**Background**

Foundries, press shops and pallet lines move heavy parts between stations that stand too far apart for a mid-size robot. They need a floor-standing, six-axis industrial robot arm with a long reach, bolted down behind a guard fence. An existing control cabinet will run it.

**Goals**

- Carry 125 kg, with the load's centre up to 300 mm in front of the tool flange and 150 mm off its axis.
- Reach at least 2.8 m from the vertical axis to the wrist centre, in every direction round the base, with no dead sector.
- Turn at 100°/s or more at the three main axes, and 160°/s or more at the three wrist axes.
- Return to a taught point within ±0.2 mm.
- Have its first horizontal axis at least 850 mm above the floor, to clear conveyors.
- Let a fitter change any motor, and the position-memory battery, on site.

**Constraints**

- 400 a year. Works cost aim: €30,000 without the cabinet, with tooling spread over three years.
- At most 1,700 kg with everything that stands on the floor, and liftable by crane.
- The fixed part stands within 1.3 m square and is held by the user's M20 floor anchors.
- Tool flange to ISO 9409-1-125-6-M10.
- The cabinet supplies 400 V three-phase motor power, 24 V for brakes and 5 V for encoders. Its leads end in rectangular industrial plugs, sizes 16 B and 10 B.
- Indoors, 5 to 40 °C, with dust and oil mist.
- The maker is a mid-size machine builder with machining, gear cutting, plate and sheet work, welding, painting and assembly. Regional suppliers offer forgings, castings of every common kind, extrusions, mouldings, springs, heat treatment, electronics and standard drive components.

---

**1. What the load asks of each joint**

The load weighs 125 × 9.81 = 1,226 N. I choose links of 312 mm (swivel to shoulder), 1,075 mm (shoulder to elbow) and 1,730 mm (along the forearm, whose axis lies 225 mm above the elbow). Reach is 312 + 1,075 + √(1,730² + 225²) = 3,132 mm.

From the bend axis the flange is 215 mm away, so the load's lever is √(515² + 150²) = 536 mm, or 658 N m. The hand adds about 22.

At the elbow, the level forearm's own weight asks about 1,275 N m (estimate). The load adds 1,226 × 2.245 = 2,750 with the flange forward and 1,226 × 1.88 = 2,300 with it down. Dipping the forearm a few degrees, until the load or the wrist is level with the elbow, adds up to 80 more (estimate).

| Axis | Worst holding, N m | Rated / peak | Speed |
|---|---|---|---|
| Swivel | none | 3,000 / 7,500 | 130°/s |
| Shoulder | 5,470 flange forward, 5,000 down | 4,900 / 12,000 | 115°/s |
| Elbow | 4,110 forward, 3,640 down | 3,720 / 9,300 | 125°/s |
| Roll | 680 | 770 / 1,900 | 180°/s |
| Bend | 680 | 760 / 1,900 | 180°/s |
| Twist | 184 | 410 / 1,020 | 260°/s |

The swivel only accelerates. Stretched and loaded, the arm has about 2,700 kg m² (estimate), so 7,500 N m gives 2.8 rad/s² and full speed in 0.8 s.

The elbow falls short with the flange forward. The shoulder's larger reducer and motor would cure that, but they weigh 17 kg more and would add 17 × 9.81 × 1.075 = 180 N m to a shoulder that is itself past its limit. That pose is in the brief, so the forearm must instead lose 330 mm: the elbow then holds 4,110 − 1,226 × 0.33 = 3,705 N m at most, and the reach is still 2,805 mm. That is only 15 N m inside the rating, on an estimated weight. The wrist moves in too and eases it further; weighing must show that this is enough.

**2. Holding up a level arm**

With the lower arm level, the 313 kg beyond the elbow and the arm itself add 313 × 9.81 × 1.075 + 770 = 4,070 N m to the elbow's 4,110 (estimate). The shoulder then carries about 8,200 N m, far above its rating. A counterweight 0.6 m behind the shoulder that gave 3,300 N m would weigh 3,300 / (9.81 × 0.6) = 560 kg and break the mass limit.

Three nested coil springs do it instead, in a can on trunnions behind the shoulder. Their rod pulls a crank pin 170 mm from the axis. With the arm level it has drawn the rod out by 193 mm: (5.6 kN + 75 N/mm × 193 mm) × 0.164 m = 3,300 N m. With the arm upright the crank is at dead centre and they do nothing. The worst point is therefore halfway: 4,110 + 4,070 × sin 45° − 1,520 = 5,470 N m. With the shorter forearm that is at most 5,065, so the springs must give 170 N m more there; their stress is to be worked out. This too only just reaches the rating, and needs the weighed arm to confirm it. The can also limits the arm to 70° back.

**3. Keeping weight off the elbow**

Wrist motors in the wrist would need no long shafts. But three motors of 5 kg, moved 1.7 m outward, add 250 N m, and the shafts' 6 kg would save only 50. The motors therefore stand above the elbow and drive three concentric shafts, of 50, 30 and 15 mm.

The forearm is cast aluminium A356. Its barrel holds about 4.7 million mm³: 13 kg, against 33 kg in iron, which would add 160 N m. Where it is 148 mm across with a 12 mm wall, load and wrist bend it with 2,870 N m: 2.87 × 10⁶ × 74 / 11.9 × 10⁶ = 18 MPa.

**4. Reducers last in each chain**

Each axis ends in a bought cycloidal reducer, so play in any gears before it is divided by 35.6 to 128. The bend mitres' 0.1 mm of backlash at 32.5 mm radius becomes 0.1 / 32.5 / 128 × 536 = 0.013 mm at the load. The swivel's gears count most: 0.16 / 132.5 / 35.6 × 3,647 = 0.12 mm with the arm stretched.

Gears are cut in 42CrMo4 that is already hardened to 32 HRC, then nitrided. No quench distorts them, so no flank grinding is paid for. The mitres are straight-toothed for the same cost reason. At 13 m/s they will be loud, and far above the usual 5 m/s or so for straight teeth. Their life at that speed must be worked out, or the teeth made spiral.

**5. An arm that hangs beside its joints**

The lower arm lies beside both reducers, about 237 mm off the load's plane. Some 313 kg beyond the elbow twist it with 313 × 9.81 × 0.237 = 730 N m. An open channel is lighter to core, but with the same walls it is roughly a hundred times softer in torsion. The arm is a closed ductile-iron box with 12 mm walls.

At the shoulder, eighteen M12 screws on a 98 mm radius hold by friction: 18 × 55 kN × 0.15 × 0.098 m = 14.6 kN m, above the 12 kN m peak. Hard steel rings spread their heads' load.

**6. A full circle, and hard ends**

A fixed dog and post on the swivel would block (50 + 56) / 258 rad, or 24°. The dog hangs on a pin and swings 29° each way before it stops the turret, which leaves the full ±180°. Shoulder and elbow also meet padded posts just past their ranges. The posts are tough steel, pressed in. They bend in a crash and are renewed.

**7. Cables along the axes**

The loom rises through an 88 mm bore in the swivel and crosses shoulder and elbow on their axes, so there it twists instead of being dragged round. It has no plugs between the base and the motors, and is changed as one piece.

**8. Height and floor**

The base puts the shoulder at 670 mm. A welded riser adds 285, for 955 mm. Its 980 mm floor plate spreads the anchors 790 mm apart.

**Making it at 400 a year**

- Base: cast iron, sand cast round one core. Its bolting floor is tied to the wall by seven ribs.
- Turret, lower arm, elbow and wrist housings (ductile iron), wrist body and balancer can (A356): printed sand cores form the hollow shapes without core boxes. Dies of this size would not pay back.
- Forearm: A356, cast from a pattern round one core.
- Riser: plasma-cut plates and a rolled drum in S235; the top is ground after welding.
- Pins, adapters, gear blanks: turned; bearing seats ground.
- Brackets, arm lids, shims: laser cut.
- Bought: six motors with brakes and absolute encoders (one type for the whole wrist), six reducers, bearings, seals, sockets.

**Assembly and service**

1. Weld and paint the riser.
2. Bolt the swivel reducer into the turret, set both on the base, bolt from below, and bolt the base to the riser. Add the motor.
3. Thread the loom up from its connector plate.
4. Fit shoulder reducer, lower arm and motor.
5. Hang the closed balancer. With the arm upright, a jacking screw pushes its rod out to the crank.
6. Add elbow, then the forearm with its shafts.
7. Slide the wrist onto its splines while the shafts turn freely, then add the wrist motors.
8. Close covers, grease, set zeros.

Motors unbolt from outside once the arm is propped. A prop can't hold the lower arm down: level, empty and with the forearm folded back, it weighs at most 188 × 9.81 × 1.075 + 770 = 2,750 N m against the springs' 3,300. A pin must lock it to the turret. At shoulder and elbow the cable bracket, a plug and one long screw in the arm's hub come out first. The battery sits behind a screw cap on the connector plate.

**Check against the brief**

- 125 kg at 300 and 150 mm: met at the wrist. At the elbow with the flange down, 3,640 of 3,720 N m leaves 2%, less than the estimated arm weights are sure to, so this is to be tested. Missed for continuous holding with the forearm level and the flange forward: elbow 10% over its rating, and shoulder 12% with the lower arm at 45°. With the flange down the shoulder is still 2% over there. Peak torque is for starts and stops only and doesn't excuse this; the shorter forearm and stronger springs must cure it.
- Reach: met, 3,132 mm, or 2,805 with the shorter forearm. No dead sector: met, ±180°.
- Speeds: met by the gearing; lowest 115°/s and 180°/s. Not shown with the full load: lifting it at 115°/s asks 5,470 × 2.0 rad/s = 11 kW of the shoulder's 6.5 kW motor. At their top speeds the elbow likewise asks 9 kW of 5.5, and roll and bend 2.1 kW each of 1.5. These motors' short-time curves must be checked.
- Repeatability: to be tested, once the play of all six axes is added up against ±0.2 mm. There is no second encoder after the reducers.
- Shoulder height: met, 955 mm.
- Motors and battery changed on site: met, except for the shoulder motor, which is missed until the arm has its locking pin.
- Mass: about 1,500 kg (estimate), which is within the limit; to be confirmed on the scale.
- Crane: four eyes on the floor plate; the lift with the arm folded is to be tested. The mass stands above these eyes, so slinging that keeps it from tipping must be worked out first. The fork pockets fill only three corners; forks need a fourth pocket bolted on. A truck could tip it on three, so pockets must be supplied as four or not at all. They must come off before the arm runs: leaning fully forward, the lower arm would strike them.
- Footprint: met, 1,170 mm over the eyes.
- Tool flange (six M10 on 125 mm), plugs (16 B and 10 B) and voltages: met. The cabinet's owner must still say whether it gives the shoulder motor 45 A at peak.
- Anchors: four 24 mm holes take M20; their pull in a hard stop is to be worked out for the user's floor.
- Dust, oil mist and 5 to 40 °C: lip seals, O-rings and gaskets fitted; to be tested.
- Cost: not costed, so €30,000 isn't shown; quotes and tooling over 1,200 arms must be added up. Common wrist motors, unground gear flanks, straight mitres and the absence of dies serve it.
- Other weak spots: rolling the wrist disturbs bend and twist, which the controller must cancel (whether the existing one can is not yet known), and the loom twists slightly more than is usual for its length, so its loops must grow or the cable's maker confirm its life.

**Overloaded joints, and an arm that can spring up or tip**

The model that follows has none of these changes. All hold up its release: shoulder pin, pockets and slinging for safety, forearm and springs for the full 125 kg.

design.py (build123d, millimetres) builds the pieces and their assembly, and ends with product, the parts list, where each made piece names the folder of its shop programs. Its other words: bodies: what moves as one, the first standing still; joins: how the copies of a body hold; joints: a tree, each at 0 in the pose drawn; stops: copies that meet at the end of a range; loops: pins that close a linkage; couples: gears, screws, belts and cables; followers: pushed along until they touch; springs: their two ends; order: each copy with the way it comes from, and how far; show: about six seconds of the product at work; stands: false if it is held, hung or bolted down; mounted: what a wall, door or bench holds; pushed: stays until it is moved on; yearly: how many are made in a year; spec: the ratings, loads, sizes and flows of such a product; drives: what moves each axis; tools: tool points with their payload; harnesses: wires and cables with their ends, holds and runs, cut to length; tolerances: datums, sizes and fits that matter, by piece. Part 1 of 5:

FILE: design.py
"""Long-reach six-axis industrial robot arm on a welded riser."""

import functools
import math
from bisect import bisect
from contextlib import contextmanager
from itertools import accumulate
from typing import NamedTuple

from build123d import *


# ---------------------------------------------------------------- kinds of feature

UP, DOWN = (Align.CENTER, Align.CENTER, Align.MIN), (Align.CENTER, Align.CENTER, Align.MAX)
X, Y, Z = Vector(1, 0, 0), Vector(0, 1, 0), Vector(0, 0, 1)
PITCH = {3: 0.5, 4: 0.7, 5: 0.8, 6: 1, 8: 1.25, 10: 1.5, 12: 1.75, 16: 2, 20: 2.5}
CAP_HEAD = {3: (5.5, 2.5), 4: (7, 3), 5: (8.5, 4), 6: (10, 5), 8: (13, 6), 10: (16, 8), 12: (18, 10), 16: (24, 14), 20: (30, 17)}  # head, key
LEAD_IN, SEAL_LEAD = 0.6, 2.8  # chamfer at the mouth of a seat; the larger one holds an O-ring
GLUE_PLAY = 0.02  # comes off a shaft whose bearings are set in retaining compound
SQUEEZED = 0.8  # what is left of a flat gasket's thickness
SHIM_T = 0.5  # nominal; each is picked at assembly, to set its mitres' backlash
# A bearing is tight by the ring that turns under the load, and its other ring is a sliding fit; behind the two long mitres that ring is set in retaining compound.
PILOT_PLAY, WIDE_PLAY = 0.04, 0.12  # come off the spigots; the second, for large ones in milled castings, goes onto the seat where the spigot is bought


class Holes(NamedTuple):
    """Like holes in a face, whose plane looks out of the metal. kind: drill, tap or ream; sink: a counterbore's diameter and depth."""

    plane: Plane
    points: list
    d: float
    depth: float
    kind: str = "drill"
    through: bool = True
    sink: tuple = (0, 0)
    fine: float = 0

    @property
    def pitch(self):
        return self.fine or PITCH[self.d]

    @property
    def core(self):
        return self.d - self.pitch

    @property
    def core_depth(self):
        return self.depth + 2.5 * self.pitch

    def places(self, frame, lift=0):
        """Where the heads bear."""
        return [frame * self.plane.location * Pos(x, y, lift - self.sink[1]) for x, y in self.points]


class Seat(NamedTuple):
    """A bored seat about the plane's origin; its floor runs in to the diameter inner, or it has none."""

    plane: Plane
    d: float
    depth: float
    inner: float = None
    lead: float = LEAD_IN


class Groove(NamedTuple):
    """A circlip's groove from z upward."""

    z: float
    width: float
    d: float


class Keyway(NamedTuple):
    """DIN 6885 A, on the +X side of a shaft of diameter d, with its middle at z."""

    d: float
    z: float
    width: float
    length: float

    @property
    def floor(self):
        return self.d / 2 - KEY[self.width][1]

    @property
    def roof(self):
        return self.d / 2 + KEY[self.width][2]


class Teeth(NamedTuple):
    module: float
    count: int
    z0: float
    z1: float

    @property
    def tip(self):
        return self.module * (self.count / 2 + 1)


class Mitre(NamedTuple):
    """Straight full-depth teeth on a 45 degree cone whose apex is the origin; the wheel lies below it."""

    count: int
    face: float
    dish: float  # apex to the hollow front
    back: float  # apex to the back face

    @property
    def cone(self):
        return MITRE_MODULE * self.count / math.sqrt(2)


class Round(NamedTuple):
    """A turned piece: its half section as (radius, z) corners, and what is cut into it. A third number is a corner's radius; 0 leaves it sharp."""

    corners: list
    holes: tuple = ()
    grooves: tuple = ()
    keyway: Keyway = None
    hub_key: Keyway = None
    teeth: Teeth = None
    mitre: Mitre = None
    hub_spline: Teeth = None
    edge: float = 0.5


class Coil(NamedTuple):
    d: float
    wire: float
    turns: float
    free: float
    seat: float  # on the spring plate
    head: float  # on the lid


KEY = {5: (5, 3, 2.3), 6: (6, 3.5, 2.8), 10: (8, 5, 3.3)}  # width: height, depth in shaft, in hub
CIRCLIP = {10: (1, 9.6, 1.8, 3.3), 15: (1, 14.3, 2.2, 3.6), 28: (1.5, 26.6, 3.2, 4.7), 30: (1.5, 28.6, 3.5, 5), 50: (2, 47, 5.1, 6.9)}  # DIN 471: thickness, groove, width, lug
BEARING = {6800: (10, 19, 5), 6802: (15, 24, 5), 6002: (15, 32, 9), 6805: (25, 37, 7), 6806: (30, 42, 7), 6906: (30, 47, 9), 6910: (50, 72, 12), 6911: (55, 80, 13)}
RING_GRAMS = {6806: 13, 6906: 24, 6910: 66, 6911: 92}
WASHER = {6: (6.4, 17, 3), 12: (13, 35, 5)}  # DIN 6340
DOWEL = {8: (20, 1.6), 10: (30, 2), 12: (40, 2.5)}  # ISO 8734: length and lead; half of it is pressed into one side of a joint, and both holes are blind
DOWEL_OVER = 0.014  # m6
DIAMOND, DIAMOND_HEAD = 10, 9.95  # the pins beside the reducers' spigots only clock the joint: their relieved heads float 0.17 each way toward the axis
VENT_PLUG, HUB_PLUG = (10, 8, 14, 3, 5), (24, 14, 29, 4, 12)  # DIN 908: thread, length, collar, its height, key
BACKLASH = 0.08
MITRE_MODULE, MITRE_ANGLE, MITRE_ADDENDUM, MITRE_DEDENDUM, MITRE_BACKLASH = 2.5, 20, 2.5, 3, 0.1  # the backlash is a pair's


def face(at, normal, x=None):
    """A plane; unless told, its x is the piece's X, or Y where it looks along X."""
    return Plane(origin=at, x_dir=x or (Y if abs(Vector(normal).X) > 0.99 else X), z_dir=normal)


def level(z, normal=Z):
    return face((0, 0, z), normal)


def polar(r, degrees):
    return r * math.cos(math.radians(degrees)), r * math.sin(math.radians(degrees))


def circle(r, count, start=0):
    return [polar(r, start + 360 * k / count) for k in range(count)]


def corners(x, y):
    return [(x, y), (-x, y), (-x, -y), (x, -y)]


def upright(r, degrees, y=0, about=(0, 0)):
    """A point at an angle from X toward Z."""
    x, z = polar(r, degrees)
    return about[0] + x, y, about[1] + z


def dowelled(plane, d, *points):
    return Holes(plane, list(points), d, DOWEL[d][0] / 2 + 1, "ream", False)


def zero_mark(at, normal, depth=2):
    """A drilled dot. With its axis at zero it stands by a pointer or a second dot, which tells the motor's turn; the encoder tells the rest."""
    return Holes(Plane(origin=at, z_dir=normal), [(0, 0)], 3, depth, through=False)


def stop_post(d, high, seat):
    """A tough steel post that takes a runaway's energy by bending, and is then renewed. Its thicker foot is pressed into the seat."""
    foot = seat.d / 2 + 0.03
    return Round([(0, -seat.depth), (foot, -seat.depth), (foot, -2), (d / 2, 0), (d / 2, high), (0, high)], edge=1)


def stop_pad(d, high, outside):
    """A urethane sleeve, bonded to its post."""
    return Round([(d / 2 + 0.05, 0), (outside / 2, 0), (outside / 2, high), (d / 2 + 0.05, high)])


def run_out(spline):
    """The neck into which the hob runs: two grooves side by side."""
    return [Groove(spline.z1 + z, 4, spline.module * (spline.count - 3.2)) for z in (0, 3.5)]


def spline_bore(spline):
    return spline.module * (spline.count / 2 - 0.8)


def groove(d, z, way=1):
    """The groove whose loaded flank lies at z."""
    width = CIRCLIP[d][0] + 0.1
    return Groove(z if way > 0 else z - width, width, CIRCLIP[d][1])


def on_cone(along, high):
    """Radius and z of a point that lies along a mitre's pitch cone and high above it."""
    return (along + high) / math.sqrt(2), (high - along) / math.sqrt(2)


def mitre_rim(m):
    """The blank's corners from its back face over the tips to its hollow front."""
    inner = m.cone - m.face
    return [(m.cone * math.sqrt(2) - m.back, -m.back), (*on_cone(m.cone, MITRE_ADDENDUM), 0), (*on_cone(inner, MITRE_ADDENDUM * inner / m.cone), 0), (inner * math.sqrt(2) - m.dish, -m.dish)]


# ---------------------------------------------------------------- axes and pose

RISER_H = 285
SHOULDER_X, SHOULDER_H = 312, 670
LOWER_L, ELBOW_RISE, FORE_L, FLANGE_L = 1075, 225, 1730, 215
LEAN, DROP = 38, 38.5
POSE = {"shoulder": -LEAN, "elbow": -LEAN - DROP, "bend": DROP - 90}
PAYLOAD_KG = 125  # with 710 N m at roll and bend, and 355 at twist
# The controller keeps every range. Swivel, shoulder and elbow meet a padded post 1 to 3 degrees beyond each end.
RANGES = {"swivel": (-180, 180), "shoulder": (-70, 135), "elbow": (-80, 190), "roll": (-360, 360), "bend": (-125, 125), "twist": (-360, 360)}  # from the arm upright, forearm and flange level
# Rated torque is no more than the reducer's, nor than the motor's times the whole ratio, times 0.8 at the first three axes, 0.75 at roll, 0.72 at bend and 0.68 at twist.
RATINGS = {"swivel": (3000, 7500, 130), "shoulder": (4900, 12000, 115), "elbow": (3720, 9300, 125), "roll": (770, 1900, 180), "bend": (760, 1900, 180), "twist": (410, 1020, 260)}  # N m rated and peak, degrees a second
RATIOS = {"swivel": -35.6, "shoulder": 192.75, "elbow": 185, "roll": -125, "bend": -128, "twist": 105}  # turns of a reducer's input for one of its joint
REDUCER_NM = {"swivel": 3136, "shoulder": 4900, "elbow": 3724, "roll": 780, "bend": 784, "twist": 412}  # rated; 2.5 times as much in starting and stopping
ARM_Y = 170  # both reducers' output faces, beside the arm's middle plane

# ---------------------------------------------------------------- riser and fork pockets

PLATE_W, FLOOR_T, TOP_T, TOP_CORNER = 980, 40, 29.5, 225  # the top plate is ground flat after welding
FLOOR_HOLE, TOP_HOLE = 740, 500
TOP_Z = RISER_H - TOP_T
DRUM_D, DRUM_T, DRUM_H = 780, 10, TOP_Z - FLOOR_T
EYE_D, EYE_HOLE, EYE_T, EYE_OUT, EYE_ROOT = 100, 58, 20, 45, 80
FLOOR_JACKS = Holes(level(FLOOR_T), corners(440, 440), 20, FLOOR_T, "tap")  # for levelling screws; short ones plug them afterwards
FLOOR_ANCHORS = Holes(level(FLOOR_T), corners(395, 395), 24, FLOOR_T)  # for the user's M20 anchors, clear of the top plate for the drill
FOOT_BOLTS = corners(255, 205) + corners(150, 280)
TOP_TAPS = Holes(level(TOP_T), FOOT_BOLTS, 20, TOP_T, "tap")
FOOT_DOWELS = corners(205, 228)
TOP_DOWELS = dowelled(TOP_TAPS.plane, 12, *FOOT_DOWELS[::2])
FORK_Y, FORK_X, FORK_PITCH, FORK_PAD_H = 278, 240, 44, 60
BAR_FROM, BAR_TO, BAR_W, BAR_T = -45, 295, 70, 25
BAR_HOLES = Holes(level(BAR_T), [(-FORK_PITCH / 2, 0), (FORK_PITCH / 2, 0)], 17.5, BAR_T)
POCKET_W, POCKET_H, POCKET_WALL, POCKET_R, POCKET_L, POCKET_X = 200, 100, 8, 16, 130, 226
FORK_CORNERS = [(-1, -1), (-1, 1), (1, -1)]

# ---------------------------------------------------------------- motors (bought)


class Frame(NamedTuple):
    width: float
    flange: float
    bolt_r: float
    bolt: int
    pilot: float
    collar: tuple  # diameter, height
    key: Keyway
    shaft_l: float
    thread: int
    cap: tuple  # height of the skirt, diameter and height of the dome
    brake_l: float
    o_ring: float

    @property
    def holes(self):
        return Holes(level(-self.flange, -Z), circle(self.bolt_r, 4, 45), self.bolt * 1.125, self.flange)

    @property
    def tap(self):
        return Holes(level(self.shaft_l), [(0, 0)], self.thread, 2.25 * self.thread, "tap", False)


class Motor(NamedTuple):
    frame: Frame
    length: float  # of the black case
    sockets: tuple  # power, encoder: (diameter, across, behind the flange)
    aim: float  # the sockets' turn from the shaft's direction
    kw: float  # at 3000 rpm
    torque: float  # N m, without end at standstill
    rpm: int  # top speed
    kg: float


LARGE = Frame(174, 16, 100, 12, 114.3, (40, 5), Keyway(32, 34, 10, 32), 58, 12, (32, 108, 36), 44, 62)
SMALL = Frame(96, 9, 50, 6, 80, (20, 6), Keyway(14, 18, 5, 16), 30, 6, (20, 70, 16), 26, 41.5)
ROTOR_SHARE = 0.62  # of the stator's diameter
# At the axes' top speeds the motors turn at 3140, 3690, 3850, 5630, 5760 and 5460 rpm.
SWIVEL_MOTOR = Motor(LARGE, 202, ((26, 18, 180), (14, -18, 150)), 45, 5.5, 26, 4000, 22)
SHOULDER_MOTOR = Motor(LARGE, 224, ((42, 10, 188), (14, -24, 150)), 45, 6.5, 32, 4000, 26)
ELBOW_MOTOR = Motor(LARGE, 202, ((26, 18, 126), (14, -14, 92)), 65, 5.5, 26, 4000, 22)
WRIST_MOTOR = Motor(SMALL, 134, ((19, 11, 30), (14, -12, 30)), 180, 1.5, 5.5, 6000, 5)



class Cycloid(NamedTuple):
    """The flange seats on z = 0, and the carrier looks up."""

    d: float
    flange: float
    body: float
    pilot_l: float
    out_z: float
    out_d: float
    bolt_r: float
    bolts: int
    out_r: float
    out_bolts: int
    motor_z: float
    gear_top: float

    @property
    def o_ring(self):
        return self.body / 2 + 2

    @property
    def holes(self):
        return Holes(level(self.flange), circle(self.bolt_r, self.bolts, 180 / self.bolts), 13, self.flange)

    @property
    def taps(self):
        return Holes(level(self.out_z), circle(self.out_r, self.out_bolts), 12, 22, "tap", False)

    @property
    def case_dowel(self):
        return dowelled(level(0, -Z), 10, (self.bolt_r, 0))

    @property
    def out_dowel(self):
        return dowelled(level(self.out_z), 10, polar(78, 180 / self.out_bolts))


class Compact(NamedTuple):
    """A short cycloidal unit for the wrist: the flange seats on z = 0, and the input comes from below."""

    d: float
    flange: float
    bolt_r: float
    bolt: int
    body: float
    depth: float
    out_z: float
    out_d: float
    out_bolts: list
    shaft: float
    in_z: float

    @property
    def o_ring(self):
        return self.body / 2 + 2.5

    @property
    def holes(self):
        return Holes(level(self.flange), circle(self.bolt_r, 16, 11.25), self.bolt * 1.1, self.flange)

    @property
    def taps(self):
        return Holes(level(self.out_z), self.out_bolts, 8, 15, "tap", False)


SHOULDER_RV = Cycloid(325, 30, 284, 25, 100, 240, 152, 16, 98, 18, -58, 80)
ELBOW_RV = Cycloid(295, 28, 253, 22, 100, 210, 137, 16, 80, 16, -58, 80)
ROLL_RV = Compact(200, 14, 91, 8, 160, 40, 30, 128, circle(45, 16, 11.25), 62, -48)
BEND_RV = Compact(189, 12, 87.5, 8, 154, 42, 32, 130, [polar(50, post + a) for post in (0, 120, 240) for a in (-24, 0, 24)], 40, -58)
TWIST_RV = Compact(159, 12, 73, 6, 128, 33, 32, 112, circle(49, 12, 15), 44, -35)
# The bend's case turns. Its carrier is bolted through its three posts, by way of windows in the case's end shield.
BEND_SHIELD, BEND_O_RING = BEND_RV.out_z - 5, 40.5
BEND_THROUGH = Holes(level(BEND_SHIELD - 1), BEND_RV.out_bolts, 13, BEND_SHIELD - 1 + BEND_RV.depth, sink=(19, 14))
ROLL_BORE, ROLL_IN_D, OUT_SPIGOT = 52, 76, 4
ROLL_IN_TAPS = Holes(level(ROLL_RV.in_z, -Z), circle(34, 8), 4, 7, "tap")
INPUT_KEY, INPUT_HUB_L = Keyway(14, 16, 5, 12), 26
SWIVEL_D, SWIVEL_H, SWIVEL_RIM_Z, SWIVEL_BODY, SWIVEL_OUT_D = 440, 113, 43, 360, 310
SLEEVE_D, SLEEVE_BORE, SLEEVE_TOP = 138, 108, 128
SWIVEL_BOLT_R, WELL_BOLT_R, SWIVEL_O_RING, CARRIER_O_RING = 206, 122, 196, 62  # each O-ring lies inside its bolts
SWIVEL_HOLES = Holes(level(SWIVEL_RIM_Z, -Z), circle(SWIVEL_BOLT_R, 24, 7.5), 13, SWIVEL_H - SWIVEL_RIM_Z, sink=(20, 13))
SWIVEL_TAPS = Holes(level(0, -Z), circle(WELL_BOLT_R, 12, 15), 16, 30, "tap", False)
SWIVEL_CASE_DOWEL, SWIVEL_OUT_DOWEL = dowelled(level(SWIVEL_H), 10, (SWIVEL_BOLT_R, 0)), dowelled(level(0, -Z), 10, (WELL_BOLT_R, 0))
SLEEVE_TAPS = Holes(level(SLEEVE_TOP), circle(61.5, 8), 6, 12, "tap", False)

# ---------------------------------------------------------------- base

FOOT_X, FOOT_Y, FOOT_H = 580, 620, 36
WELL_Z, WELL_PILOT = 185, 6  # the J1 carrier's seat
BASE_SKIN = [(0, 30), (288, 30), (287, 39), (270, 46, 22), (246, 204, 20), (226, 222, 8), (192, 222, 4), (188, WELL_Z + WELL_PILOT, 4), (0, WELL_Z + WELL_PILOT)]
BASE_ROOM = [(0, 0), (262, 0), (233, 196, 12), (221, 207, 5), (207, 207, 5), (203, 163, 18), (146, 160, 8), (141, 146, 4), (103, 146, 4), (98, 160, 8), (0, 160)]
BASE_RIB, BASE_RIB_T, BASE_RIBS = [(136, 147), (250, 70), (262, 70), (238, 200), (222, 213), (200, 213), (196, 170), (136, 170)], 14, range(-135, 136, 45)  # tie the well to the wall
BOX_X, BOX_W, BOX_TOP, BOX_MID = -302, 330, 184, 108
WINDOW_W, WINDOW_H = 280, 104
PANEL_W, PANEL_H, PANEL_T, GASKET_T = 318, 140, 6, 2
PANEL_SCREWS = corners(149, 61) + [(0, 61), (0, -61)]
PIPE_D, PIPE_SEAT, PIPE_BORE, PIPE_TOP = 100, 98, 88, 190
BASE_BOLTS = Holes(level(FOOT_H), FOOT_BOLTS, 22, FOOT_H, sink=(36, 2))
BASE_DOWELS = dowelled(level(0, -Z), 12, *FOOT_DOWELS[1::2])
BASE_TOOLING = Holes(level(WELL_Z + WELL_PILOT), circle(174, 8, 22.5), 7, 31)  # clamping holes, which then drain the well
WELL_GRIP = 37
WELL_SPOTS = Holes(level(WELL_Z - WELL_GRIP - 2, -Z), SWIVEL_TAPS.points, 17.5, WELL_GRIP + 2, sink=(26, 2))
BASE_FORK_TAPS = Holes(level(FORK_PAD_H), corners(FORK_X - FORK_PITCH / 2, FORK_Y) + corners(FORK_X + FORK_PITCH / 2, FORK_Y), 16, 30, "tap", False)
BASE_WELL = [Seat(level(WELL_Z + WELL_PILOT), SWIVEL_OUT_D + WIDE_PLAY, WELL_PILOT, PIPE_SEAT), Seat(level(WELL_Z), PIPE_SEAT, 25), SWIVEL_OUT_DOWEL._replace(plane=level(WELL_Z))]
BASE_PANEL_TAPS = Holes(face((BOX_X, 0, BOX_MID), -X, -Y), PANEL_SCREWS, 5, 10, "tap", False)
BOX_ROOF, LUG_T, EARTH_BOLT_L = BOX_TOP - BOX_MID - WINDOW_H / 2, 1, 35
EARTH_TAP = Holes(level(BOX_TOP), [(-272, 100)], 6, BOX_ROOF, "tap")  # the frame's earth stud
MARK_ANGLE = -93
ZERO_MARK = zero_mark((*polar(232, MARK_ANGLE), 217), (*polar(9, MARK_ANGLE), 10), 3)  # under the pointer's notch
POST_D, POST_H, PAD_D, POST_R, POST_Z = 40, 63, 56, 258, 216  # the swivel's stop stands behind J1, on the connector box
POST_SEAT = Seat(face((-POST_R, 0, POST_Z), Z), 45, 50, 0)
STOP_POST, STOP_PAD = stop_post(POST_D, POST_H, POST_SEAT), stop_pad(POST_D, POST_H, PAD_D)
BASE_STOP = [POST_SEAT, Holes(POST_SEAT.plane.offset(-POST_SEAT.depth), [(0, 0)], 12, 8)]  # a bent post is driven out through the small hole
POST_SPOT = Seat(POST_SEAT.plane.offset(3), PAD_D + 2, 3, 0, 0)
FRONT_PAD_X, FRONT_PAD_TOP = 256, 196  # the swelling on the base's front
CABLE_PIPE = Round([(PIPE_BORE / 2, -25, 2), (PIPE_SEAT / 2 + 0.045, -25), (PIPE_SEAT / 2 + 0.045, 0), (PIPE_D / 2, 0, 0), (PIPE_D / 2, PIPE_TOP - 3), (PIPE_D / 2 - 1, PIPE_TOP), (PIPE_BORE / 2, PIPE_TOP, 2)])

# The connector plate lies on XY and looks outward along Z
POWER_AT, SIGNAL_AT, BOARD_AT, BATTERY_AT = -54, 24, 90, -121  # the hoods, 58 wide over their levers, stand a finger apart
POWER_L, SIGNAL_L = 113, 93  # rectangular housings of sizes 16 B and 10 B
PANEL_SOCKETS = ((POWER_AT, POWER_L), (SIGNAL_AT, SIGNAL_L))
SOCKET_W, SOCKET_H, SOCKET_ENDS, INSERT_W, INSERT_H = 43, 29, 29, 34, 17
MODULE_PITCH = 14.7
CELL_D, CELL_L, HOLDER_D, HOLDER_DEPTH, HOLDER_FLANGE, HOLDER_NECK, HOLDER_THREAD = 26.2, 50, 31, 44, 3, 10, (30, 1.5, 7)
HOLDER_SCREWS = [(0, 24), (0, -24)]
BOARD_W, BOARD_H, BOARD_T, BOARD_LIFT = 88, 84, 1.6, 8
BOARD_SCREWS = corners(39, 37)
ENCODER_NETS = [["+5V", "GND", "VBAT", "GND", f"SD{k}+", f"SD{k}-", "SCREEN"] for k in range(1, 7)]
SIGNAL_NETS = ["+5V", "GND"] + [net for nets in ENCODER_NETS for net in nets[4:6]] + ["SCREEN"] * 2
STANDOFF_TAP = Holes(level(BOARD_LIFT), [(0, 0)], 3, 6, "tap")
SHELF_W, SHELF_L, SHELF_T, SHELF_FOOT, SHELF_AT = 50, 160, 3, 30, -74
SHELF_SCREWS = [(-18, 15), (-18, -15)]
SHELF_CLIP = 145
PANEL_TAPS = [
    Holes(level(PANEL_T), [(at + x, y) for at, length in PANEL_SOCKETS for x, y in corners(16, length / 2 - 5)], 4, PANEL_T, "tap"),
    Holes(level(0, -Z), [(BOARD_AT + x, y) for x, y in BOARD_SCREWS], 3, PANEL_T, "tap"),
    Holes(level(0, -Z), [(SHELF_AT + x, y) for x, y in SHELF_SCREWS], 5, PANEL_T, "tap"),
    Holes(level(PANEL_T), [(BATTERY_AT + x, y) for x, y in HOLDER_SCREWS], 4, PANEL_T, "tap"),
]

# Cushioned clips for the main bundle and for its branches
MAIN_CLIP, ARM_CLIP, BRANCH_CLIP, CLIP_WALL, CLIP_W, CLIP_TAB = 30, 22, 16, 3, 16, 2
GROMMET_HOLE, GROMMET_BORE, GROMMET_D, GROMMET_WEB, GROMMET_LIP = 50, 40, 58, 6, 4  # guards every cast hole that the bundle passes


def clip_reach(d):
    """From the bundle's middle to the screw."""
    return d / 2 + CLIP_WALL + 6


SHELF_CLIP_HOLE = Holes(face((0, clip_reach(MAIN_CLIP) - 11, -SHELF_CLIP), X), [(0, 0)], 6.6, SHELF_T)

# ---------------------------------------------------------------- turret: its origin is on J1, on the reducer's case

TURRET_Z = WELL_Z + SWIVEL_H
HUB = (SHOULDER_X, SHOULDER_H - TURRET_Z)
HUB_Y = ARM_Y - SHOULDER_RV.out_z
HUB_MOTOR_Y = HUB_Y + SHOULDER_RV.motor_z
DECK_H, DECK_T, NECK_H, MOTOR_SEAT_H, MOTOR_BOX = 57, 20, 74, 145, 176
SWIVEL_WHEEL, SWIVEL_PINION_TEETH = Teeth(2.5, 106, -3, 17), Teeth(2.5, 26, 111, 135)
SWIVEL_MOTOR_Y = -SWIVEL_WHEEL.module * (SWIVEL_WHEEL.count + SWIVEL_PINION_TEETH.count) / 2
DECK = [(0, -8), (228, -8), (229, 32), (233, DECK_H - DECK_T), (245, DECK_H - DECK_T), (249, 32), (251, -8), (263, -8), (265, -6), (263, DECK_H, 14), (76, DECK_H), (73, DECK_H + 3), (72, NECK_H), (0, NECK_H)]
GEAR_ROOM = [(0, -10), (192, -10), (190, 31), (184, DECK_H - DECK_T), (68, DECK_H - DECK_T), (65, 48), (53, 48), (53, 90), (0, 90)]
HUB_WEB_Y = HUB_MOTOR_Y + 4
HUB_RING = [(0, HUB_MOTOR_Y), (120, HUB_MOTOR_Y), (125, HUB_WEB_Y), (147, HUB_WEB_Y), (152, HUB_MOTOR_Y), (155, -28), (157, -30), (161, -30), (163, -28), (166, HUB_Y), (0, HUB_Y)]
TRUNNION, ROD_Y, EAR_GAP, EAR_T, EAR_R, EAR_CUP = (-290, 347), 340, 160, 37, 54, 84  # each ear lies at the bottom of a cup
CUP_DEPTHS = (113, 32)
# The turret is a hollow frame: a pedestal under the hub, a beam from the hub back to the near ear, a column under that ear
TURRET_WALL, PEDESTAL_WALL = 21, 32  # the pedestal feeds the hub as the casting freezes
PEDESTAL = [(41, 150, 315, -113, 113), (110, 156, 323, -96, 100), (165, 166, 340, -68, 84), (232, 190, 385, -26, 66), (262, 200, 400, -24, 64)]  # z, x0, x1, y0, y1
COLUMN = [(44, -228, -112, -30, 156), (80, -236, -128, -4, 170), (130, -252, -146, 14, 180), (214, -288, -168, 24, 182), (290, -326, -204, 33, 177), (347, -338, -242, 37, 174)]
BEAM, BEAM_MID = [  # x, under, top, far side, near side (both toward -Y), fullness
    (-296, 304, 394, -150, -38, (3, 3)), (-210, 286, 417, -154, -30, (3, 3.5)), (-66, 286, 448, -148, -28, (3, 3.5)), (30, 268, 469, -122, -27, (3, 3.5)), (120, 236, 490, -99, -26, (3, 3.5)), (245, 224, 514, -92, -32, (3, 3.5)),
], -66
HORN = [(-50, 228, 356, -232, -142), (-25, 204, 332, -258, -128), (0, 202, 312, -268, -132), (30, 188, 296, -276, -146), (60, 170, 260, -306, -186), (90, 163, 225, -338, -242)]  # degrees from under the can, radii about it, x0, x1
BEAM_WINDOWS, HORN_WINDOWS = [((-150, 355), 96, 56), ((-30, 367), 80, 72)], (-8, 42)  # hold the core, and let its sand out
WEB_Y = (55, 78)
WEB = [(190, 50), (190, 320), (-190, 320), (-160, 50)]  # closes the frame
WEB_GROMMET = face((-82, WEB_Y[0] + 6, 116), -Y)
# The shoulder's stop yields at 290 kN, and has taken 5 kJ before the arm comes to the balancer. The stretched arm brings 4 kJ at full speed and load
STOP_R, STOP_ANGLE, STOP_Y, SHOULDER_POST_D = 205, 180, 105, 45
STOP_SEAT = Seat(face(upright(STOP_R, STOP_ANGLE, STOP_Y, HUB), Y), 50, 55, 0)
SHOULDER_POST, SHOULDER_PAD = stop_post(SHOULDER_POST_D, ARM_Y - STOP_Y - 5, STOP_SEAT), stop_pad(SHOULDER_POST_D, ARM_Y - STOP_Y - 5, PAD_D)
STOP_DRIFT = BASE_STOP[1]._replace(plane=STOP_SEAT.plane.offset(-STOP_SEAT.depth), depth=25)
# The swivel's dog hangs under the turret's front. The post swings it aside until it lies against the end of its slot, so that J1 has its whole turn and no more.
DOG_W, DOG_L, DOG_T, DOG_X, DOG_Z, DOG_SWING, DOG_PIN = 50, 172, 25, 241, 100, 29, (16, 120)
DOG_HOLE = Holes(level(DOG_T), [(0, 0)], DOG_PIN[0] + 0.5, DOG_T)
DOG_PIN_HOLE = Holes(face((330, 0, DOG_Z), X), [(0, 0)], DOG_PIN[0], DOG_PIN[1] + 2, "ream", False)
DOG_REACH = DOG_W / 2 / math.cos(math.radians(DOG_SWING)) + (DOG_Z + 8) * math.tan(math.radians(DOG_SWING))
DOG_SLOT = [(-DOG_REACH, -8), (DOG_REACH, -8), (18, DOG_Z + 29, 12), (-18, DOG_Z + 29, 12)]
DOG_HOUSE = [(-106, -8), (106, -8), (100, 18, 10), (26, DOG_Z + 42, 20), (-26, DOG_Z + 42, 20), (-100, 18, 10)]  # it stays inside the deck's rim
RIM_FLAT, RIM_PLATE_W, RIM_PLATE_H, RIM_PLATE_T = 268, 116, 60, 3
RIM_FACES = [face((*polar(RIM_FLAT, a), 25), (*polar(1, a), 0), (*polar(1, a + 90), 0)) for a in (-124, -52)]
APRON, APRON_W, APRON_H = face((0, -272, 33), -Y), 140, 78  # the block under the swivel's motor
POINTER_W, POINTER_FOOT, POINTER_L, POINTER_T, POINTER_NOTCH, POINTER_SCREWS = 44, 32, 65, 3, 6, [(-20, 13), (-20, -13)]
SHOULDER_POINTER = 157
POINTER_TAPS = [Holes(face((*polar(SWIVEL_D / 2 + 2, MARK_ANGLE), -8), -Z, (*polar(-1, MARK_ANGLE), 0)), POINTER_SCREWS, 5, 9, "tap", False),
                Holes(face(upright(171, SHOULDER_POINTER, ARM_Y - POINTER_L - 3, HUB), Y, upright(-1, SHOULDER_POINTER)), POINTER_SCREWS, 5, 9, "tap", False)]
TURRET_TAPS, TURRET_DOWEL = Holes(level(0, -Z), SWIVEL_HOLES.points, 12, 26, "tap", False), SWIVEL_CASE_DOWEL._replace(plane=level(0, -Z))
TURRET_UNDER = [Seat(level(-8, -Z), SWIVEL_D + WIDE_PLAY, 8, 380), Seat(level(48, -Z), 120, 12, 106)]
TURRET_TOP = [
    Seat(face((0, SWIVEL_MOTOR_Y, MOTOR_SEAT_H), Z), LARGE.pilot, 14),
    Holes(face((0, SWIVEL_MOTOR_Y, MOTOR_SEAT_H), Z), LARGE.holes.points, 12, 23, "tap", False),
]
HUB_FACE, HUB_MOTOR_FACE = face((HUB[0], HUB_Y, HUB[1]), Y), face((HUB[0], HUB_MOTOR_Y, HUB[1]), -Y)
HUB_WALL = -SHOULDER_RV.motor_z - SHOULDER_RV.pilot_l - 4
EAR_FACES = [face((TRUNNION[0], ROD_Y + s * (EAR_GAP + EAR_T), TRUNNION[1]), Y * s) for s in (-1, 1)]
PIN_D, PIN_SHANK, PIN_SCREWS = 30, 40, circle(30, 4, 45)
EAR_CUTS = [[Seat(p, PIN_SHANK, EAR_T), Holes(p, PIN_SCREWS, 6, 14, "tap", False)] for p in EAR_FACES]
HUB_DOWEL = SHOULDER_RV.case_dowel._replace(plane=HUB_FACE)
TURRET_FAR = [Seat(HUB_FACE, SHOULDER_RV.body + WIDE_PLAY, SHOULDER_RV.pilot_l + 4, LARGE.pilot), Holes(HUB_FACE, SHOULDER_RV.holes.points, 12, 23, "tap", False), STOP_SEAT, *EAR_CUTS[1]]
TURRET_NEAR = [Seat(HUB_MOTOR_FACE, LARGE.pilot, HUB_WALL), Holes(HUB_MOTOR_FACE, LARGE.holes.points, 12, 17, "tap", False), *EAR_CUTS[0]]
TURRET_TOOLING = [Holes(level(DECK_H), [polar(239, a) for a in (55, 75, 95, 112, 195, 210, 225, 300, 320)], 7, DECK_T),
                  Holes(face((0, WEB_Y[0], 0), -Y), [(-135, 255), (-115, 180), (120, 110), (-20, 250), (20, 178), (105, 205)], 7, WEB_Y[1] - WEB_Y[0])]  # clamping holes
SWIVEL_PORTS = Holes(level(DECK_H), [(-150, -60), (100, 130)], 10, DECK_T, "tap", fine=1)  # grease in and out
SHOULDER_PORTS = Holes(HUB_MOTOR_FACE, [(0, 106), (106, 0)], 10, HUB_WALL, "tap", fine=1)
TURRET_CLIP_TAP = Holes(face((clip_reach(MAIN_CLIP) - 210, 20, 285), -Y), [(0, 0)], 6, 14, "tap", False)
MOTOR_CLIP_TAP = Holes(face((45, SWIVEL_MOTOR_Y + MOTOR_BOX / 2, 100), Y, -Z), [(0, 0)], 6, 12, "tap", False)
TAP_WAY = 32  # a cast hole in the web lets drill, tap and gauge come to that thread
DECK_CLIP_TAP = Holes(face((5, 150, DECK_H + 14), Z, (*polar(1, -42), 0)), [(0, 0)], 6, 13, "tap", False)
BRACKET_AT, BRACKET_FROM, BRACKET_TO, BRACKET_W, BRACKET_T = (176, 162), -30, 162, 60, 6  # holds the J2 loop
BRACKET_TAPS = Holes(face((*BRACKET_AT, DECK_H + 10), Z), [(-18, 20), (18, -16)], 6, 13, "tap", False)
BRACKET_CLIP_TAP = Holes(level(BRACKET_T), [(8, BRACKET_TO - 14)], 6, BRACKET_T, "tap")
RIM_TAPS = [Holes(p, [(-48, 0), (48, 0)], 5, 9, "tap", False) for p in RIM_FACES]
CENTRE_GEAR = Round([(SLEEVE_BORE / 2, 0), (SLEEVE_D / 2, 0), (SLEEVE_D / 2, -3), (SWIVEL_WHEEL.tip, -3), (SWIVEL_WHEEL.tip, 17), (118, 17), (114, 8), (SLEEVE_BORE / 2, 8)], (Holes(level(8), SLEEVE_TAPS.points, 6.6, 8),), teeth=SWIVEL_WHEEL)
SWIVEL_PINION = Round([(16, 5), (27, 5), (27, 111, 2), (SWIVEL_PINION_TEETH.tip, 111), (SWIVEL_PINION_TEETH.tip, 135), (21, 135), (21, 60), (16, 60)], hub_key=LARGE.key, teeth=SWIVEL_PINION_TEETH)

# ---------------------------------------------------------------- lower arm: X runs from J2 to J3, Y forward, Z away from the reducers

ARM_MID, ARM_WALL, ARM_PILOT, ARM_GRIP = 24, 12, 6, 26
ARM_ROWS = [  # x, back, front, inner, outer, fullness. It is a closed box from hub to hub, deepest at the root
    (-216, -216, 216, 0, 136, (6, 8)), (50, -209, 215, 0, 136, (6, 8)), (110, -178, 214, 0, 136, (5, 8)), (170, -100, 213, 0, 137, (4, 8)), (235, -44, 211, 0, 140, (3.5, 7)),
    (320, -33, 208, 0, 142, (3.5, 6)), (420, -33, 206, 0, 141, (3.5, 6)), (560, -32, 205, 0, 134, (3.5, 6)), (700, -34, 208, 0, 124, (3.5, 6)),
    (800, -49, 207, 0, 117, (3.5, 6)), (900, -85, 196, 0, 112, (4, 7)), (985, -130, 176, 0, 110, (5, 8)), (1227, -152, 152, 0, 110, (5, 8)),
]
ARM_HUBS = (216, 152)
HUB_ROOMS = [[(0, 13), (203, 13, 24), (198, 121, 54), (0, 123)], [(0, 13), (139, 13, 20), (136, 96, 40), (0, 97)]]
ARM_ENDS = [(0, SHOULDER_RV, 142), (LOWER_L, ELBOW_RV, 116)]  # x, reducer, height of the outer boss
WELL_CLEAR, WELL_WALL, WELL_SEAT = 18, 14, 10  # each hub's screws stand in a well, whose wall ties the two faces together
ARM_NOSE = [(-150, -130), (-237, 0, 200), (-278, 110, 12), (-190, 104, 30), (-150, 140)]
CRANK_R, CRANK_ANGLE, CRANK_SEAT, EYE_W = 170, -92.4, 45, 30  # at its dead centre when the arm is upright
CRANK_FACE = face((*polar(CRANK_R, CRANK_ANGLE), ROD_Y - ARM_Y - EYE_W / 2 - 1), Z)
LUG_R, LUG_H, LUG_SPAN, LUG_CLEAR, LUG_RIB = (186, 220), 30, 25, 8.9, 22  # radii, height; degrees long, and from the post's middle at the range's end
STOP_LUGS = [90 - STOP_ANGLE - end + way * (LUG_CLEAR + LUG_SPAN / 2) for end, way in zip(RANGES["shoulder"], (1, -1))]
# The core lies on three prints through each hub's rim, which also vent it and let its sand out
CORE_HOLE, CORE_Z, CORE_PLUG_L = 40, 54, 8
CORE_FACES = [face(Vector(*polar(r, turn), CORE_Z) + X * x, (*polar(1, turn), 0), Z) for x, r, turn in ((0, 214, 90), (0, 214, 165), (0, 214, 235), (LOWER_L, 150, -90), (LOWER_L, 150, -15), (LOWER_L, 150, 60))]
HAND_HOLE, LID_L, LID_W, LID_T = (150, 80), 196, 126, 2
LID_TAPS = [Holes(face((x, 92, z), Z), corners(40, 51) + [(86, 0), (-86, 0)], 5, 9, "tap", False) for x, z in ((380, 146), (720, 134))]
ARM_CLIP_TAPS = [Holes(face((lid.plane.origin.X, 100 + clip_reach(ARM_CLIP), 50), Z, Y), [(0, 0)], 6, 14, "tap", False) for lid in LID_TAPS]  # one under each lid
BOND_TAP = Holes(face((436, 72, 50), Z), [(0, 0)], 6, 14, "tap", False)  # the arm's earth screw
# The bundle leaves each well through a grommet, and is clipped on the joint's axis
CABLE_WAYS = [(35, 92), (145, 70)]  # way from the axis, height
ARM_GROMMETS = [face(Vector(*polar(rv.out_r + WELL_CLEAR + 1, turn), z) + X * x, (*polar(-1, turn), 0), Z) for (x, rv, _), (turn, z) in zip(ARM_ENDS, CABLE_WAYS)]
AXIS_FOOT, AXIS_LEG, AXIS_W, AXIS_T, AXIS_SCREWS = 138, 38, 56, 5, [(-127, 16), (-127, -16)]
AXIS_TAPS = [Holes(face(Vector(*polar(ARM_CLIP / 2 + CLIP_WALL, turn), top) + X * x, Z, (*polar(-1, turn), 0)), AXIS_SCREWS, 6, 11, "tap", False) for (x, _, top), (turn, _) in zip(ARM_ENDS, CABLE_WAYS)]
AXIS_CLIP_HOLE = Holes(face((0, clip_reach(ARM_CLIP), 25), X), [(0, 0)], 6.6, AXIS_T)
ARM_BOLTS = [Holes(face((x, 0, ARM_GRIP), Z), rv.taps.points, 13.5, ARM_GRIP) for x, rv, _ in ARM_ENDS]
ARM_DOWELS = [dowelled(face((x, 0, 0), -Z), 10, *((u, -v) for u, v in rv.out_dowel.points)) for x, rv, _ in ARM_ENDS]
BOLT_RING_W, BOLT_RING_T = 27, 6  # hard rings spread the screws' 55 kN on the casting
ARM_PLUGS = Holes(level(ARM_GRIP), [(0, 0), (LOWER_L, 0)], 24, ARM_GRIP, "tap", fine=1.5)
ARM_INNER = [Seat(face((x, 0, -ARM_PILOT), -Z), rv.out_d + WIDE_PLAY, ARM_PILOT, 0) for x, rv, _ in ARM_ENDS]
ARM_OUTER = [*(Seat(face((x, 0, ARM_GRIP + WELL_SEAT), Z), 2 * rv.out_r + 30, WELL_SEAT, 0, 0) for x, rv, _ in ARM_ENDS), Seat(CRANK_FACE, PIN_D, CRANK_SEAT, 0),
             Holes(CRANK_FACE.offset(-CRANK_SEAT), [(0, 0)], 12, 30, "tap", False), *ARM_BOLTS, ARM_PLUGS, *LID_TAPS]
TOOLING_SPOTS = [(-115, 115), (60, 155), (-155, -55), (LOWER_L - 132, -18), (LOWER_L - 215, 55), (LOWER_L - 85, 118)]  # clamping holes, drilled from both faces where these are flat
ARM_TOOLING = [Holes(level(140), TOOLING_SPOTS, 7, 70), Holes(level(-2, -Z), [(x, -y) for x, y in TOOLING_SPOTS], 7, 72)]

# ---------------------------------------------------------------- balancer: Z runs from the trunnions to the crank pin

CAN_R, CAN_REAR, CAN_FRONT, CAN_BORE, CAN_LID_T = 142, -203, 336, 254, 16
CAN_SKIN = [(0, CAN_REAR), (34, CAN_REAR, 240), (CAN_R, CAN_REAR + 19, 54), (CAN_R, CAN_FRONT), (0, CAN_FRONT)]  # its domed end is cast in one with it
CAN_ROOM = [(0, CAN_REAR + 10), (34, CAN_REAR + 10, 230), (CAN_R - 11, CAN_REAR + 27.5, 44), (CAN_R - 14, CAN_FRONT - 50, 20), (126, CAN_FRONT - 26), (126, CAN_FRONT + 5), (0, CAN_FRONT + 5)]
BUSH_D, BUSH_L, SIDE_BUSH_L, CAN_SIDE, CAN_BOSS_H, CAN_PLAY = 38, 30, 20, 156, 27, 0.5
BUSH_OVER, BUSH_BORE, JOURNAL_D = 0.04, 30.06, 29.95  # pressing closes a bush by 0.025, and leaves 0.085 round the rod and the trunnions
CAN_TAPS = Holes(level(CAN_FRONT), circle(134.5, 16, 11.25), 6, 13, "tap", False)
CAN_MOUTH = [Seat(level(CAN_FRONT), CAN_BORE, 42), CAN_TAPS]
CAN_SIDES = [Seat(face((0, s * CAN_SIDE, 0), Y * s), BUSH_D, SIDE_BUSH_L, 0) for s in (-1, 1)]
# The dome holds the springs' preload until a jacking screw in its middle has pushed the eye onto the crank, with the arm upright.
CAN_JACK = Holes(level(CAN_REAR, -Z), [(0, 0)], 12, 10, "tap")
# Three springs, one inside the other and wound in turn left and right: 75 N/mm and 5.6 kN of preload, which give 1500 N m at 45 degrees and 3300 N m with the arm level
# Every move of the shoulder strokes them, so they are of peeled 54SiCr6 bar, ground at the ends, shot peened and preset. Their shear swings by 380 MPa to level, and by 580 to its top of 730 at the range's end.
OUTER_SPRING, MIDDLE_SPRING, INNER_SPRING = Coil(250, 22, 5.5, 556, -8, -5), Coil(200, 18, 7, 550, -5, -8), Coil(156, 14, 9, 544, -2, -11)
COILS = {"Balancer spring": OUTER_SPRING, "Middle spring": MIDDLE_SPRING, "Inner spring": INNER_SPRING}


def spring_steps(heights):
    """Corners, from the outside in, of the steps that seat and centre the springs."""
    return [(coil.d / 2 - coil.wire - 1, z) for k, coil in enumerate(COILS.values()) for z in heights[k : k + 2]]


CAN_LID = Round([(16.5, -46), (30, -46), (34, -14, 4), *spring_steps([coil.head for coil in COILS.values()] + [-14])[::-1], ((CAN_BORE - WIDE_PLAY) / 2, OUTER_SPRING.head), ((CAN_BORE - WIDE_PLAY) / 2, 0), (CAN_R, 0), (CAN_R, CAN_LID_T),
                 (BUSH_D / 2, CAN_LID_T), (BUSH_D / 2, CAN_LID_T - 2 * BUSH_L), (16.5, CAN_LID_T - 2 * BUSH_L)], (Holes(level(CAN_LID_T), CAN_TAPS.points, 6.6, CAN_LID_T, sink=(11, 7)),))
ROD_L, STUD_L, EYE_L, EYE_R, EYE_NECK = 500, 60, 74, 34, 40
ROD_TAPS = (Holes(level(ROD_L), [(0, 0)], 20, 36, "tap", False), Holes(level(0, -Z), [(0, 0)], 20, 36, "tap", False))
PISTON_T = 19
PISTON = Round([(10.5, -PISTON_T), (104, -PISTON_T), (124, -14), (124, OUTER_SPRING.seat), *spring_steps([coil.seat for coil in COILS.values()] + [2]), (26, 2), (22, 8), (PIN_D / 2 + 0.05, 8), (PIN_D / 2 + 0.05, 0), (10.5, 0)])
BALL_D, BALL_SEAT, BALL_WIDTHS = 40.7, 47, (22, 18)  # spherical plain bearing GE 30, ISO 12240-1: it takes up the skew between crank and trunnions, and floats on the pin
EYE_BORES = [Seat(level(EYE_W / 2), BALL_SEAT - 0.02, (EYE_W + BALL_WIDTHS[1]) / 2, 0), Seat(level(-BALL_WIDTHS[1] / 2), 42, (EYE_W - BALL_WIDTHS[1]) / 2, lead=0)]
EYE_TAP = Holes(face((-EYE_L, 0, 0), -X), [(0, 0)], 20, 34, "tap", False)
PIN_SHOULDER = CAN_SIDE + CAN_PLAY - EAR_GAP - EAR_T  # the can runs between the pins' shoulders, clear of the cast ears
PIN_TIP = PIN_SHOULDER - SIDE_BUSH_L + 1
TRUNNION_PIN = Round([(0, PIN_TIP), (JOURNAL_D / 2, PIN_TIP), (JOURNAL_D / 2, PIN_SHOULDER, 0.8), (PIN_SHANK / 2 - PILOT_PLAY / 2, PIN_SHOULDER), (PIN_SHANK / 2 - PILOT_PLAY / 2, 0, 0.6), (38, 0), (38, 8), (0, 8)],
                     (Holes(level(8), PIN_SCREWS, 6.6, 8),), edge=1)
CRANK_PIN = Round([(6.75, -CRANK_SEAT), (PIN_D / 2 - 0.01, -CRANK_SEAT), (PIN_D / 2 - 0.01, 32, 1), (23, 32), (23, 39), (6.75, 39)], edge=1)

# ---------------------------------------------------------------- elbow housing: its origin is on J3, X runs along the forearm

ELBOW_Y = ARM_Y - ELBOW_RV.out_z
ELBOW_MOTOR_Y = ELBOW_Y + ELBOW_RV.motor_z
BOX_REAR, BOX_FRONT, BOX_BORE, BOX_FLOOR = 120, 240, 236, 18
ELBOW_RING = [(0, ELBOW_MOTOR_Y), (118, ELBOW_MOTOR_Y), (123, 28, 6), (149, 31, 8), (150, ELBOW_Y), (0, ELBOW_Y)]
# The cheek swells from its foot on the far side to a flat crown, and is cored out from behind. Its rows give y, and the share of the way from the one outline to the other
CHEEK_FOOT = [(10, -141), (127, -124, 200), (208, -112, 44), (302, -20, 60), (328, 66, 28), (228, 76, 12), (220, 150), (60, 110)]
CHEEK_CROWN = [(70, -100), (127, -91, 160), (193, -81, 28), (270, -6, 40), (284, 38, 14), (206, 46, 30), (198, 150), (134, 110)]
CHEEK_ROWS = [(66, 0.14), (50, 0), (26, 0.03), (2, 0.26), (-17, 0.62), (-28, 1)]
POCKET_MOUTH = [(128, -100, 10), (201, -93, 28), (285, -11, 44), (304, 49, 12), (208, 58, 12), (206, 90, 10), (146, 90, 10), (172, 0, 120)]
POCKET_FLOOR = [(146, -78, 8), (190, -73, 22), (263, -2, 34), (274, 31, 10), (198, 39, 12), (196, 84, 10), (152, 84, 10), (176, 0, 120)]
POCKET_ROWS = [(68, 0), (30, 0.1), (4, 0.5), (-12, 1)]
SADDLE = [(20, 152, 200, -8, 44), (55, 140, 218, -32, 56), (90, 133, 223, -56, 62), (125, 131, 224, -76, 72), (165, 130, 224, -92, 84)]  # blends the cheek into the gearbox: z, x0, x1, y0, y1
MOTOR_NICHE = [(0, -40), (140, -40), (121, ELBOW_MOTOR_Y + 4, 3), (0, ELBOW_MOTOR_Y + 4)]
WEB_RECESS = face((212, CHEEK_ROWS[-1][0], 2), Y, upright(1, -20))
GEARBOX_SKIN = [(0, BOX_REAR + 3), (136, BOX_REAR + 3, 5), (136, 144, 5), (124, 150, 6), (124, 170, 3), (133, 173, 3), (133, 181, 3), (124, 184, 3), (124, 208, 6), (137, 214, 5), (137, BOX_FRONT), (0, BOX_FRONT)]
GEARBOX_ROOM = [(0, BOX_REAR + BOX_FLOOR), (116, BOX_REAR + BOX_FLOOR), (116, BOX_FRONT - 8), (0, BOX_FRONT - 8)]
SHAFT_MODULE, SHAFT_WHEEL, SHAFT_PINION = 1.5, 60, 40
CLUSTER_R = SHAFT_MODULE * (SHAFT_WHEEL + SHAFT_PINION) / 2
CLUSTER_AT = [polar(CLUSTER_R, a) for a in (96, 212, 346)]  # roll on top, bend near, twist far
CLUSTER = [face((BOX_REAR, y, ELBOW_RISE + z), -X) for y, z in CLUSTER_AT]
ELBOW_FACE, ELBOW_MOTOR_FACE, BOX_FACE = face((0, ELBOW_Y, 0), Y), face((0, ELBOW_MOTOR_Y, 0), -Y), face((BOX_FRONT, 0, ELBOW_RISE), X)
ELBOW_WALL = -ELBOW_RV.motor_z - ELBOW_RV.pilot_l - 4
ROOT_R = 127

ROOT_BOLTS = circle(ROOT_R, 12, 15)
ELBOW_FAR = [Seat(ELBOW_FACE, ELBOW_RV.body + WIDE_PLAY, ELBOW_RV.pilot_l + 4, LARGE.pilot), Holes(ELBOW_FACE, ELBOW_RV.holes.points, 12, 24, "tap", False)]
ELBOW_TOOLING = Holes(ELBOW_FACE, ELBOW_RV.holes.points[4:12], 7, 42)  # clamping holes, drilled on from the rear taps
ELBOW_NEAR = [Seat(ELBOW_MOTOR_FACE, LARGE.pilot, ELBOW_WALL), Holes(ELBOW_MOTOR_FACE, LARGE.holes.points, 12, 17, "tap", False)]
ELBOW_FRONT = [Seat(BOX_FACE, BOX_BORE, 8, 228, SEAL_LEAD), Holes(BOX_FACE, ROOT_BOLTS, 8, 18, "tap", False)]
TAIL_FACE = face((BOX_REAR + BOX_FLOOR, 0, ELBOW_RISE), X)
TAIL_SEATS = [Seat(TAIL_FACE, BEARING[6802][1] + 0.04, BEARING[6802][2] + 0.5, 0), Seat(TAIL_FACE.offset(-BEARING[6802][2]), 20, 3, 0, 0)]  # its bearing keeps the two inner shafts from sliding back
ELBOW_REAR = [cut for p in CLUSTER for cut in (Seat(p, SMALL.pilot, BOX_FLOOR, lead=0), Holes(p, SMALL.holes.points, 6, 12.5, "tap", False))]
MOTOR_PAD = (SMALL.width + 2, SMALL.width + 2, 27)
MOTOR_SPOTS = [Seat(p.offset(16), 119, 16, lead=0) for p in CLUSTER]  # the motors' pads are faced square with the forearm's seat
ELBOW_DOWEL, ROOT_DOWEL = ELBOW_RV.case_dowel._replace(plane=ELBOW_FACE), dowelled(BOX_FACE, 8, (ROOT_R, 0))
ELBOW_POST_D, ELBOW_POST_H = 32, 52  # on the gearbox's far side, where it meets the lower arm's front and back
ELBOW_STOP = Seat(face((143, 162, 192), Y), 36, 40, 0)
ELBOW_POST, ELBOW_PAD = stop_post(ELBOW_POST_D, ELBOW_POST_H, ELBOW_STOP), stop_pad(ELBOW_POST_D, ELBOW_POST_H, PAD_D)
ELBOW_PORTS = Holes(ELBOW_MOTOR_FACE, [(104, 0), (0, 104)], 10, ELBOW_WALL, "tap", fine=1)
GEARBOX_PORTS = Holes(face((BOX_REAR + 3, 0, ELBOW_RISE), -X), [polar(100, -41), polar(100, -154)], 10, BOX_FLOOR - 3, "tap", fine=1)
GEARBOX_PADS = Holes(level(ELBOW_RISE + 146), [(158, 0), (218, 0)], 8, 14, "tap", False)  # for the user's valves
BLADE_ANGLE, BLADE_R, BLADE_Y, BLADE_FOOT = 150, 156, 52, 28  # the elbow's zero pointer
BLADE_TAPS = Holes(face(upright(BLADE_R, BLADE_ANGLE, BLADE_Y), upright(1, BLADE_ANGLE), -Y), [(0, -12), (0, 12)], 5, 10, "tap", False)
ARM_MARKS = [zero_mark((*polar(180, 90 - SHOULDER_POINTER), -1), -Z, 4), zero_mark(Vector(*polar(ARM_HUBS[1] + 1, 90 - BLADE_ANGLE), 14) + X * LOWER_L, (*polar(1, 90 - BLADE_ANGLE), 0), 4)]
# The strap holds the J3 loop in the quarter that the lower arm never sweeps, and leads the bundle back to the motors
STRAP, STRAP_T = [(10, 116, 6), (118, 116, 6), (118, 138, 4), (284, 138, 20), (284, 253, 6), (228, 253, 6), (160, 162, 20), (10, 162, 6)], 6
STRAP_TAPS = Holes(level(254), [(196, 149), (224, 149)], 6, 14, "tap", False)
STRAP_CLIP_TAPS = [Holes(face((*at, STRAP_T), Z, way), [(0, 0)], 6, STRAP_T, "tap") for at, way in (((270, 240), X), ((104, 127), -Y), ((25, 127), -Y))]
ELBOW_CLIP_TAP = Holes(face((-100, ELBOW_MOTOR_Y, 30), -Y), [(0, 0)], 6, 14, "tap", False)

# ---------------------------------------------------------------- forearm and shafts: Z runs along the forearm from J3

ROLL_SEAT = 1460
ROOT_TOP = BOX_FRONT + 20
FORE_SKIN = [(0, BOX_FRONT - 6), (BOX_BORE / 2 - WIDE_PLAY / 2 - LEAD_IN, BOX_FRONT - 6), (BOX_BORE / 2 - WIDE_PLAY / 2, BOX_FRONT - 6 + LEAD_IN), (BOX_BORE / 2 - WIDE_PLAY / 2, BOX_FRONT), (137, BOX_FRONT), (137, ROOT_TOP, 3), (108, ROOT_TOP + 6, 12),
             (80, 285, 45), (74, 420, 900), (67, 960, 5000), (66, 1372, 70), (107, 1432, 14), (107, 1454, 5), (101, ROLL_SEAT), (0, ROLL_SEAT)]
FORE_ROOM = [(0, BOX_FRONT - 12), (36, BOX_FRONT - 12), (36, 259), (67, 261, 14), (67, 290, 60), (62, 420, 900), (57, 960, 5000), (57, 1378, 70), (83, 1416, 4), (83, 1431), (77, 1436), (77, ROLL_SEAT + 6), (0, ROLL_SEAT + 6)]
FORE_PADS, FORE_PAD_TOP = (428, 610, 1221), 78
FORE_PAD_TAPS = Holes(face((0, FORE_PAD_TOP, 0), Y, Z), [(z, 0) for z in FORE_PADS], 6, 8, "tap", False)
FORE_BOLTS = Holes(level(BOX_FRONT + 15), ROOT_BOLTS, 9, 15)
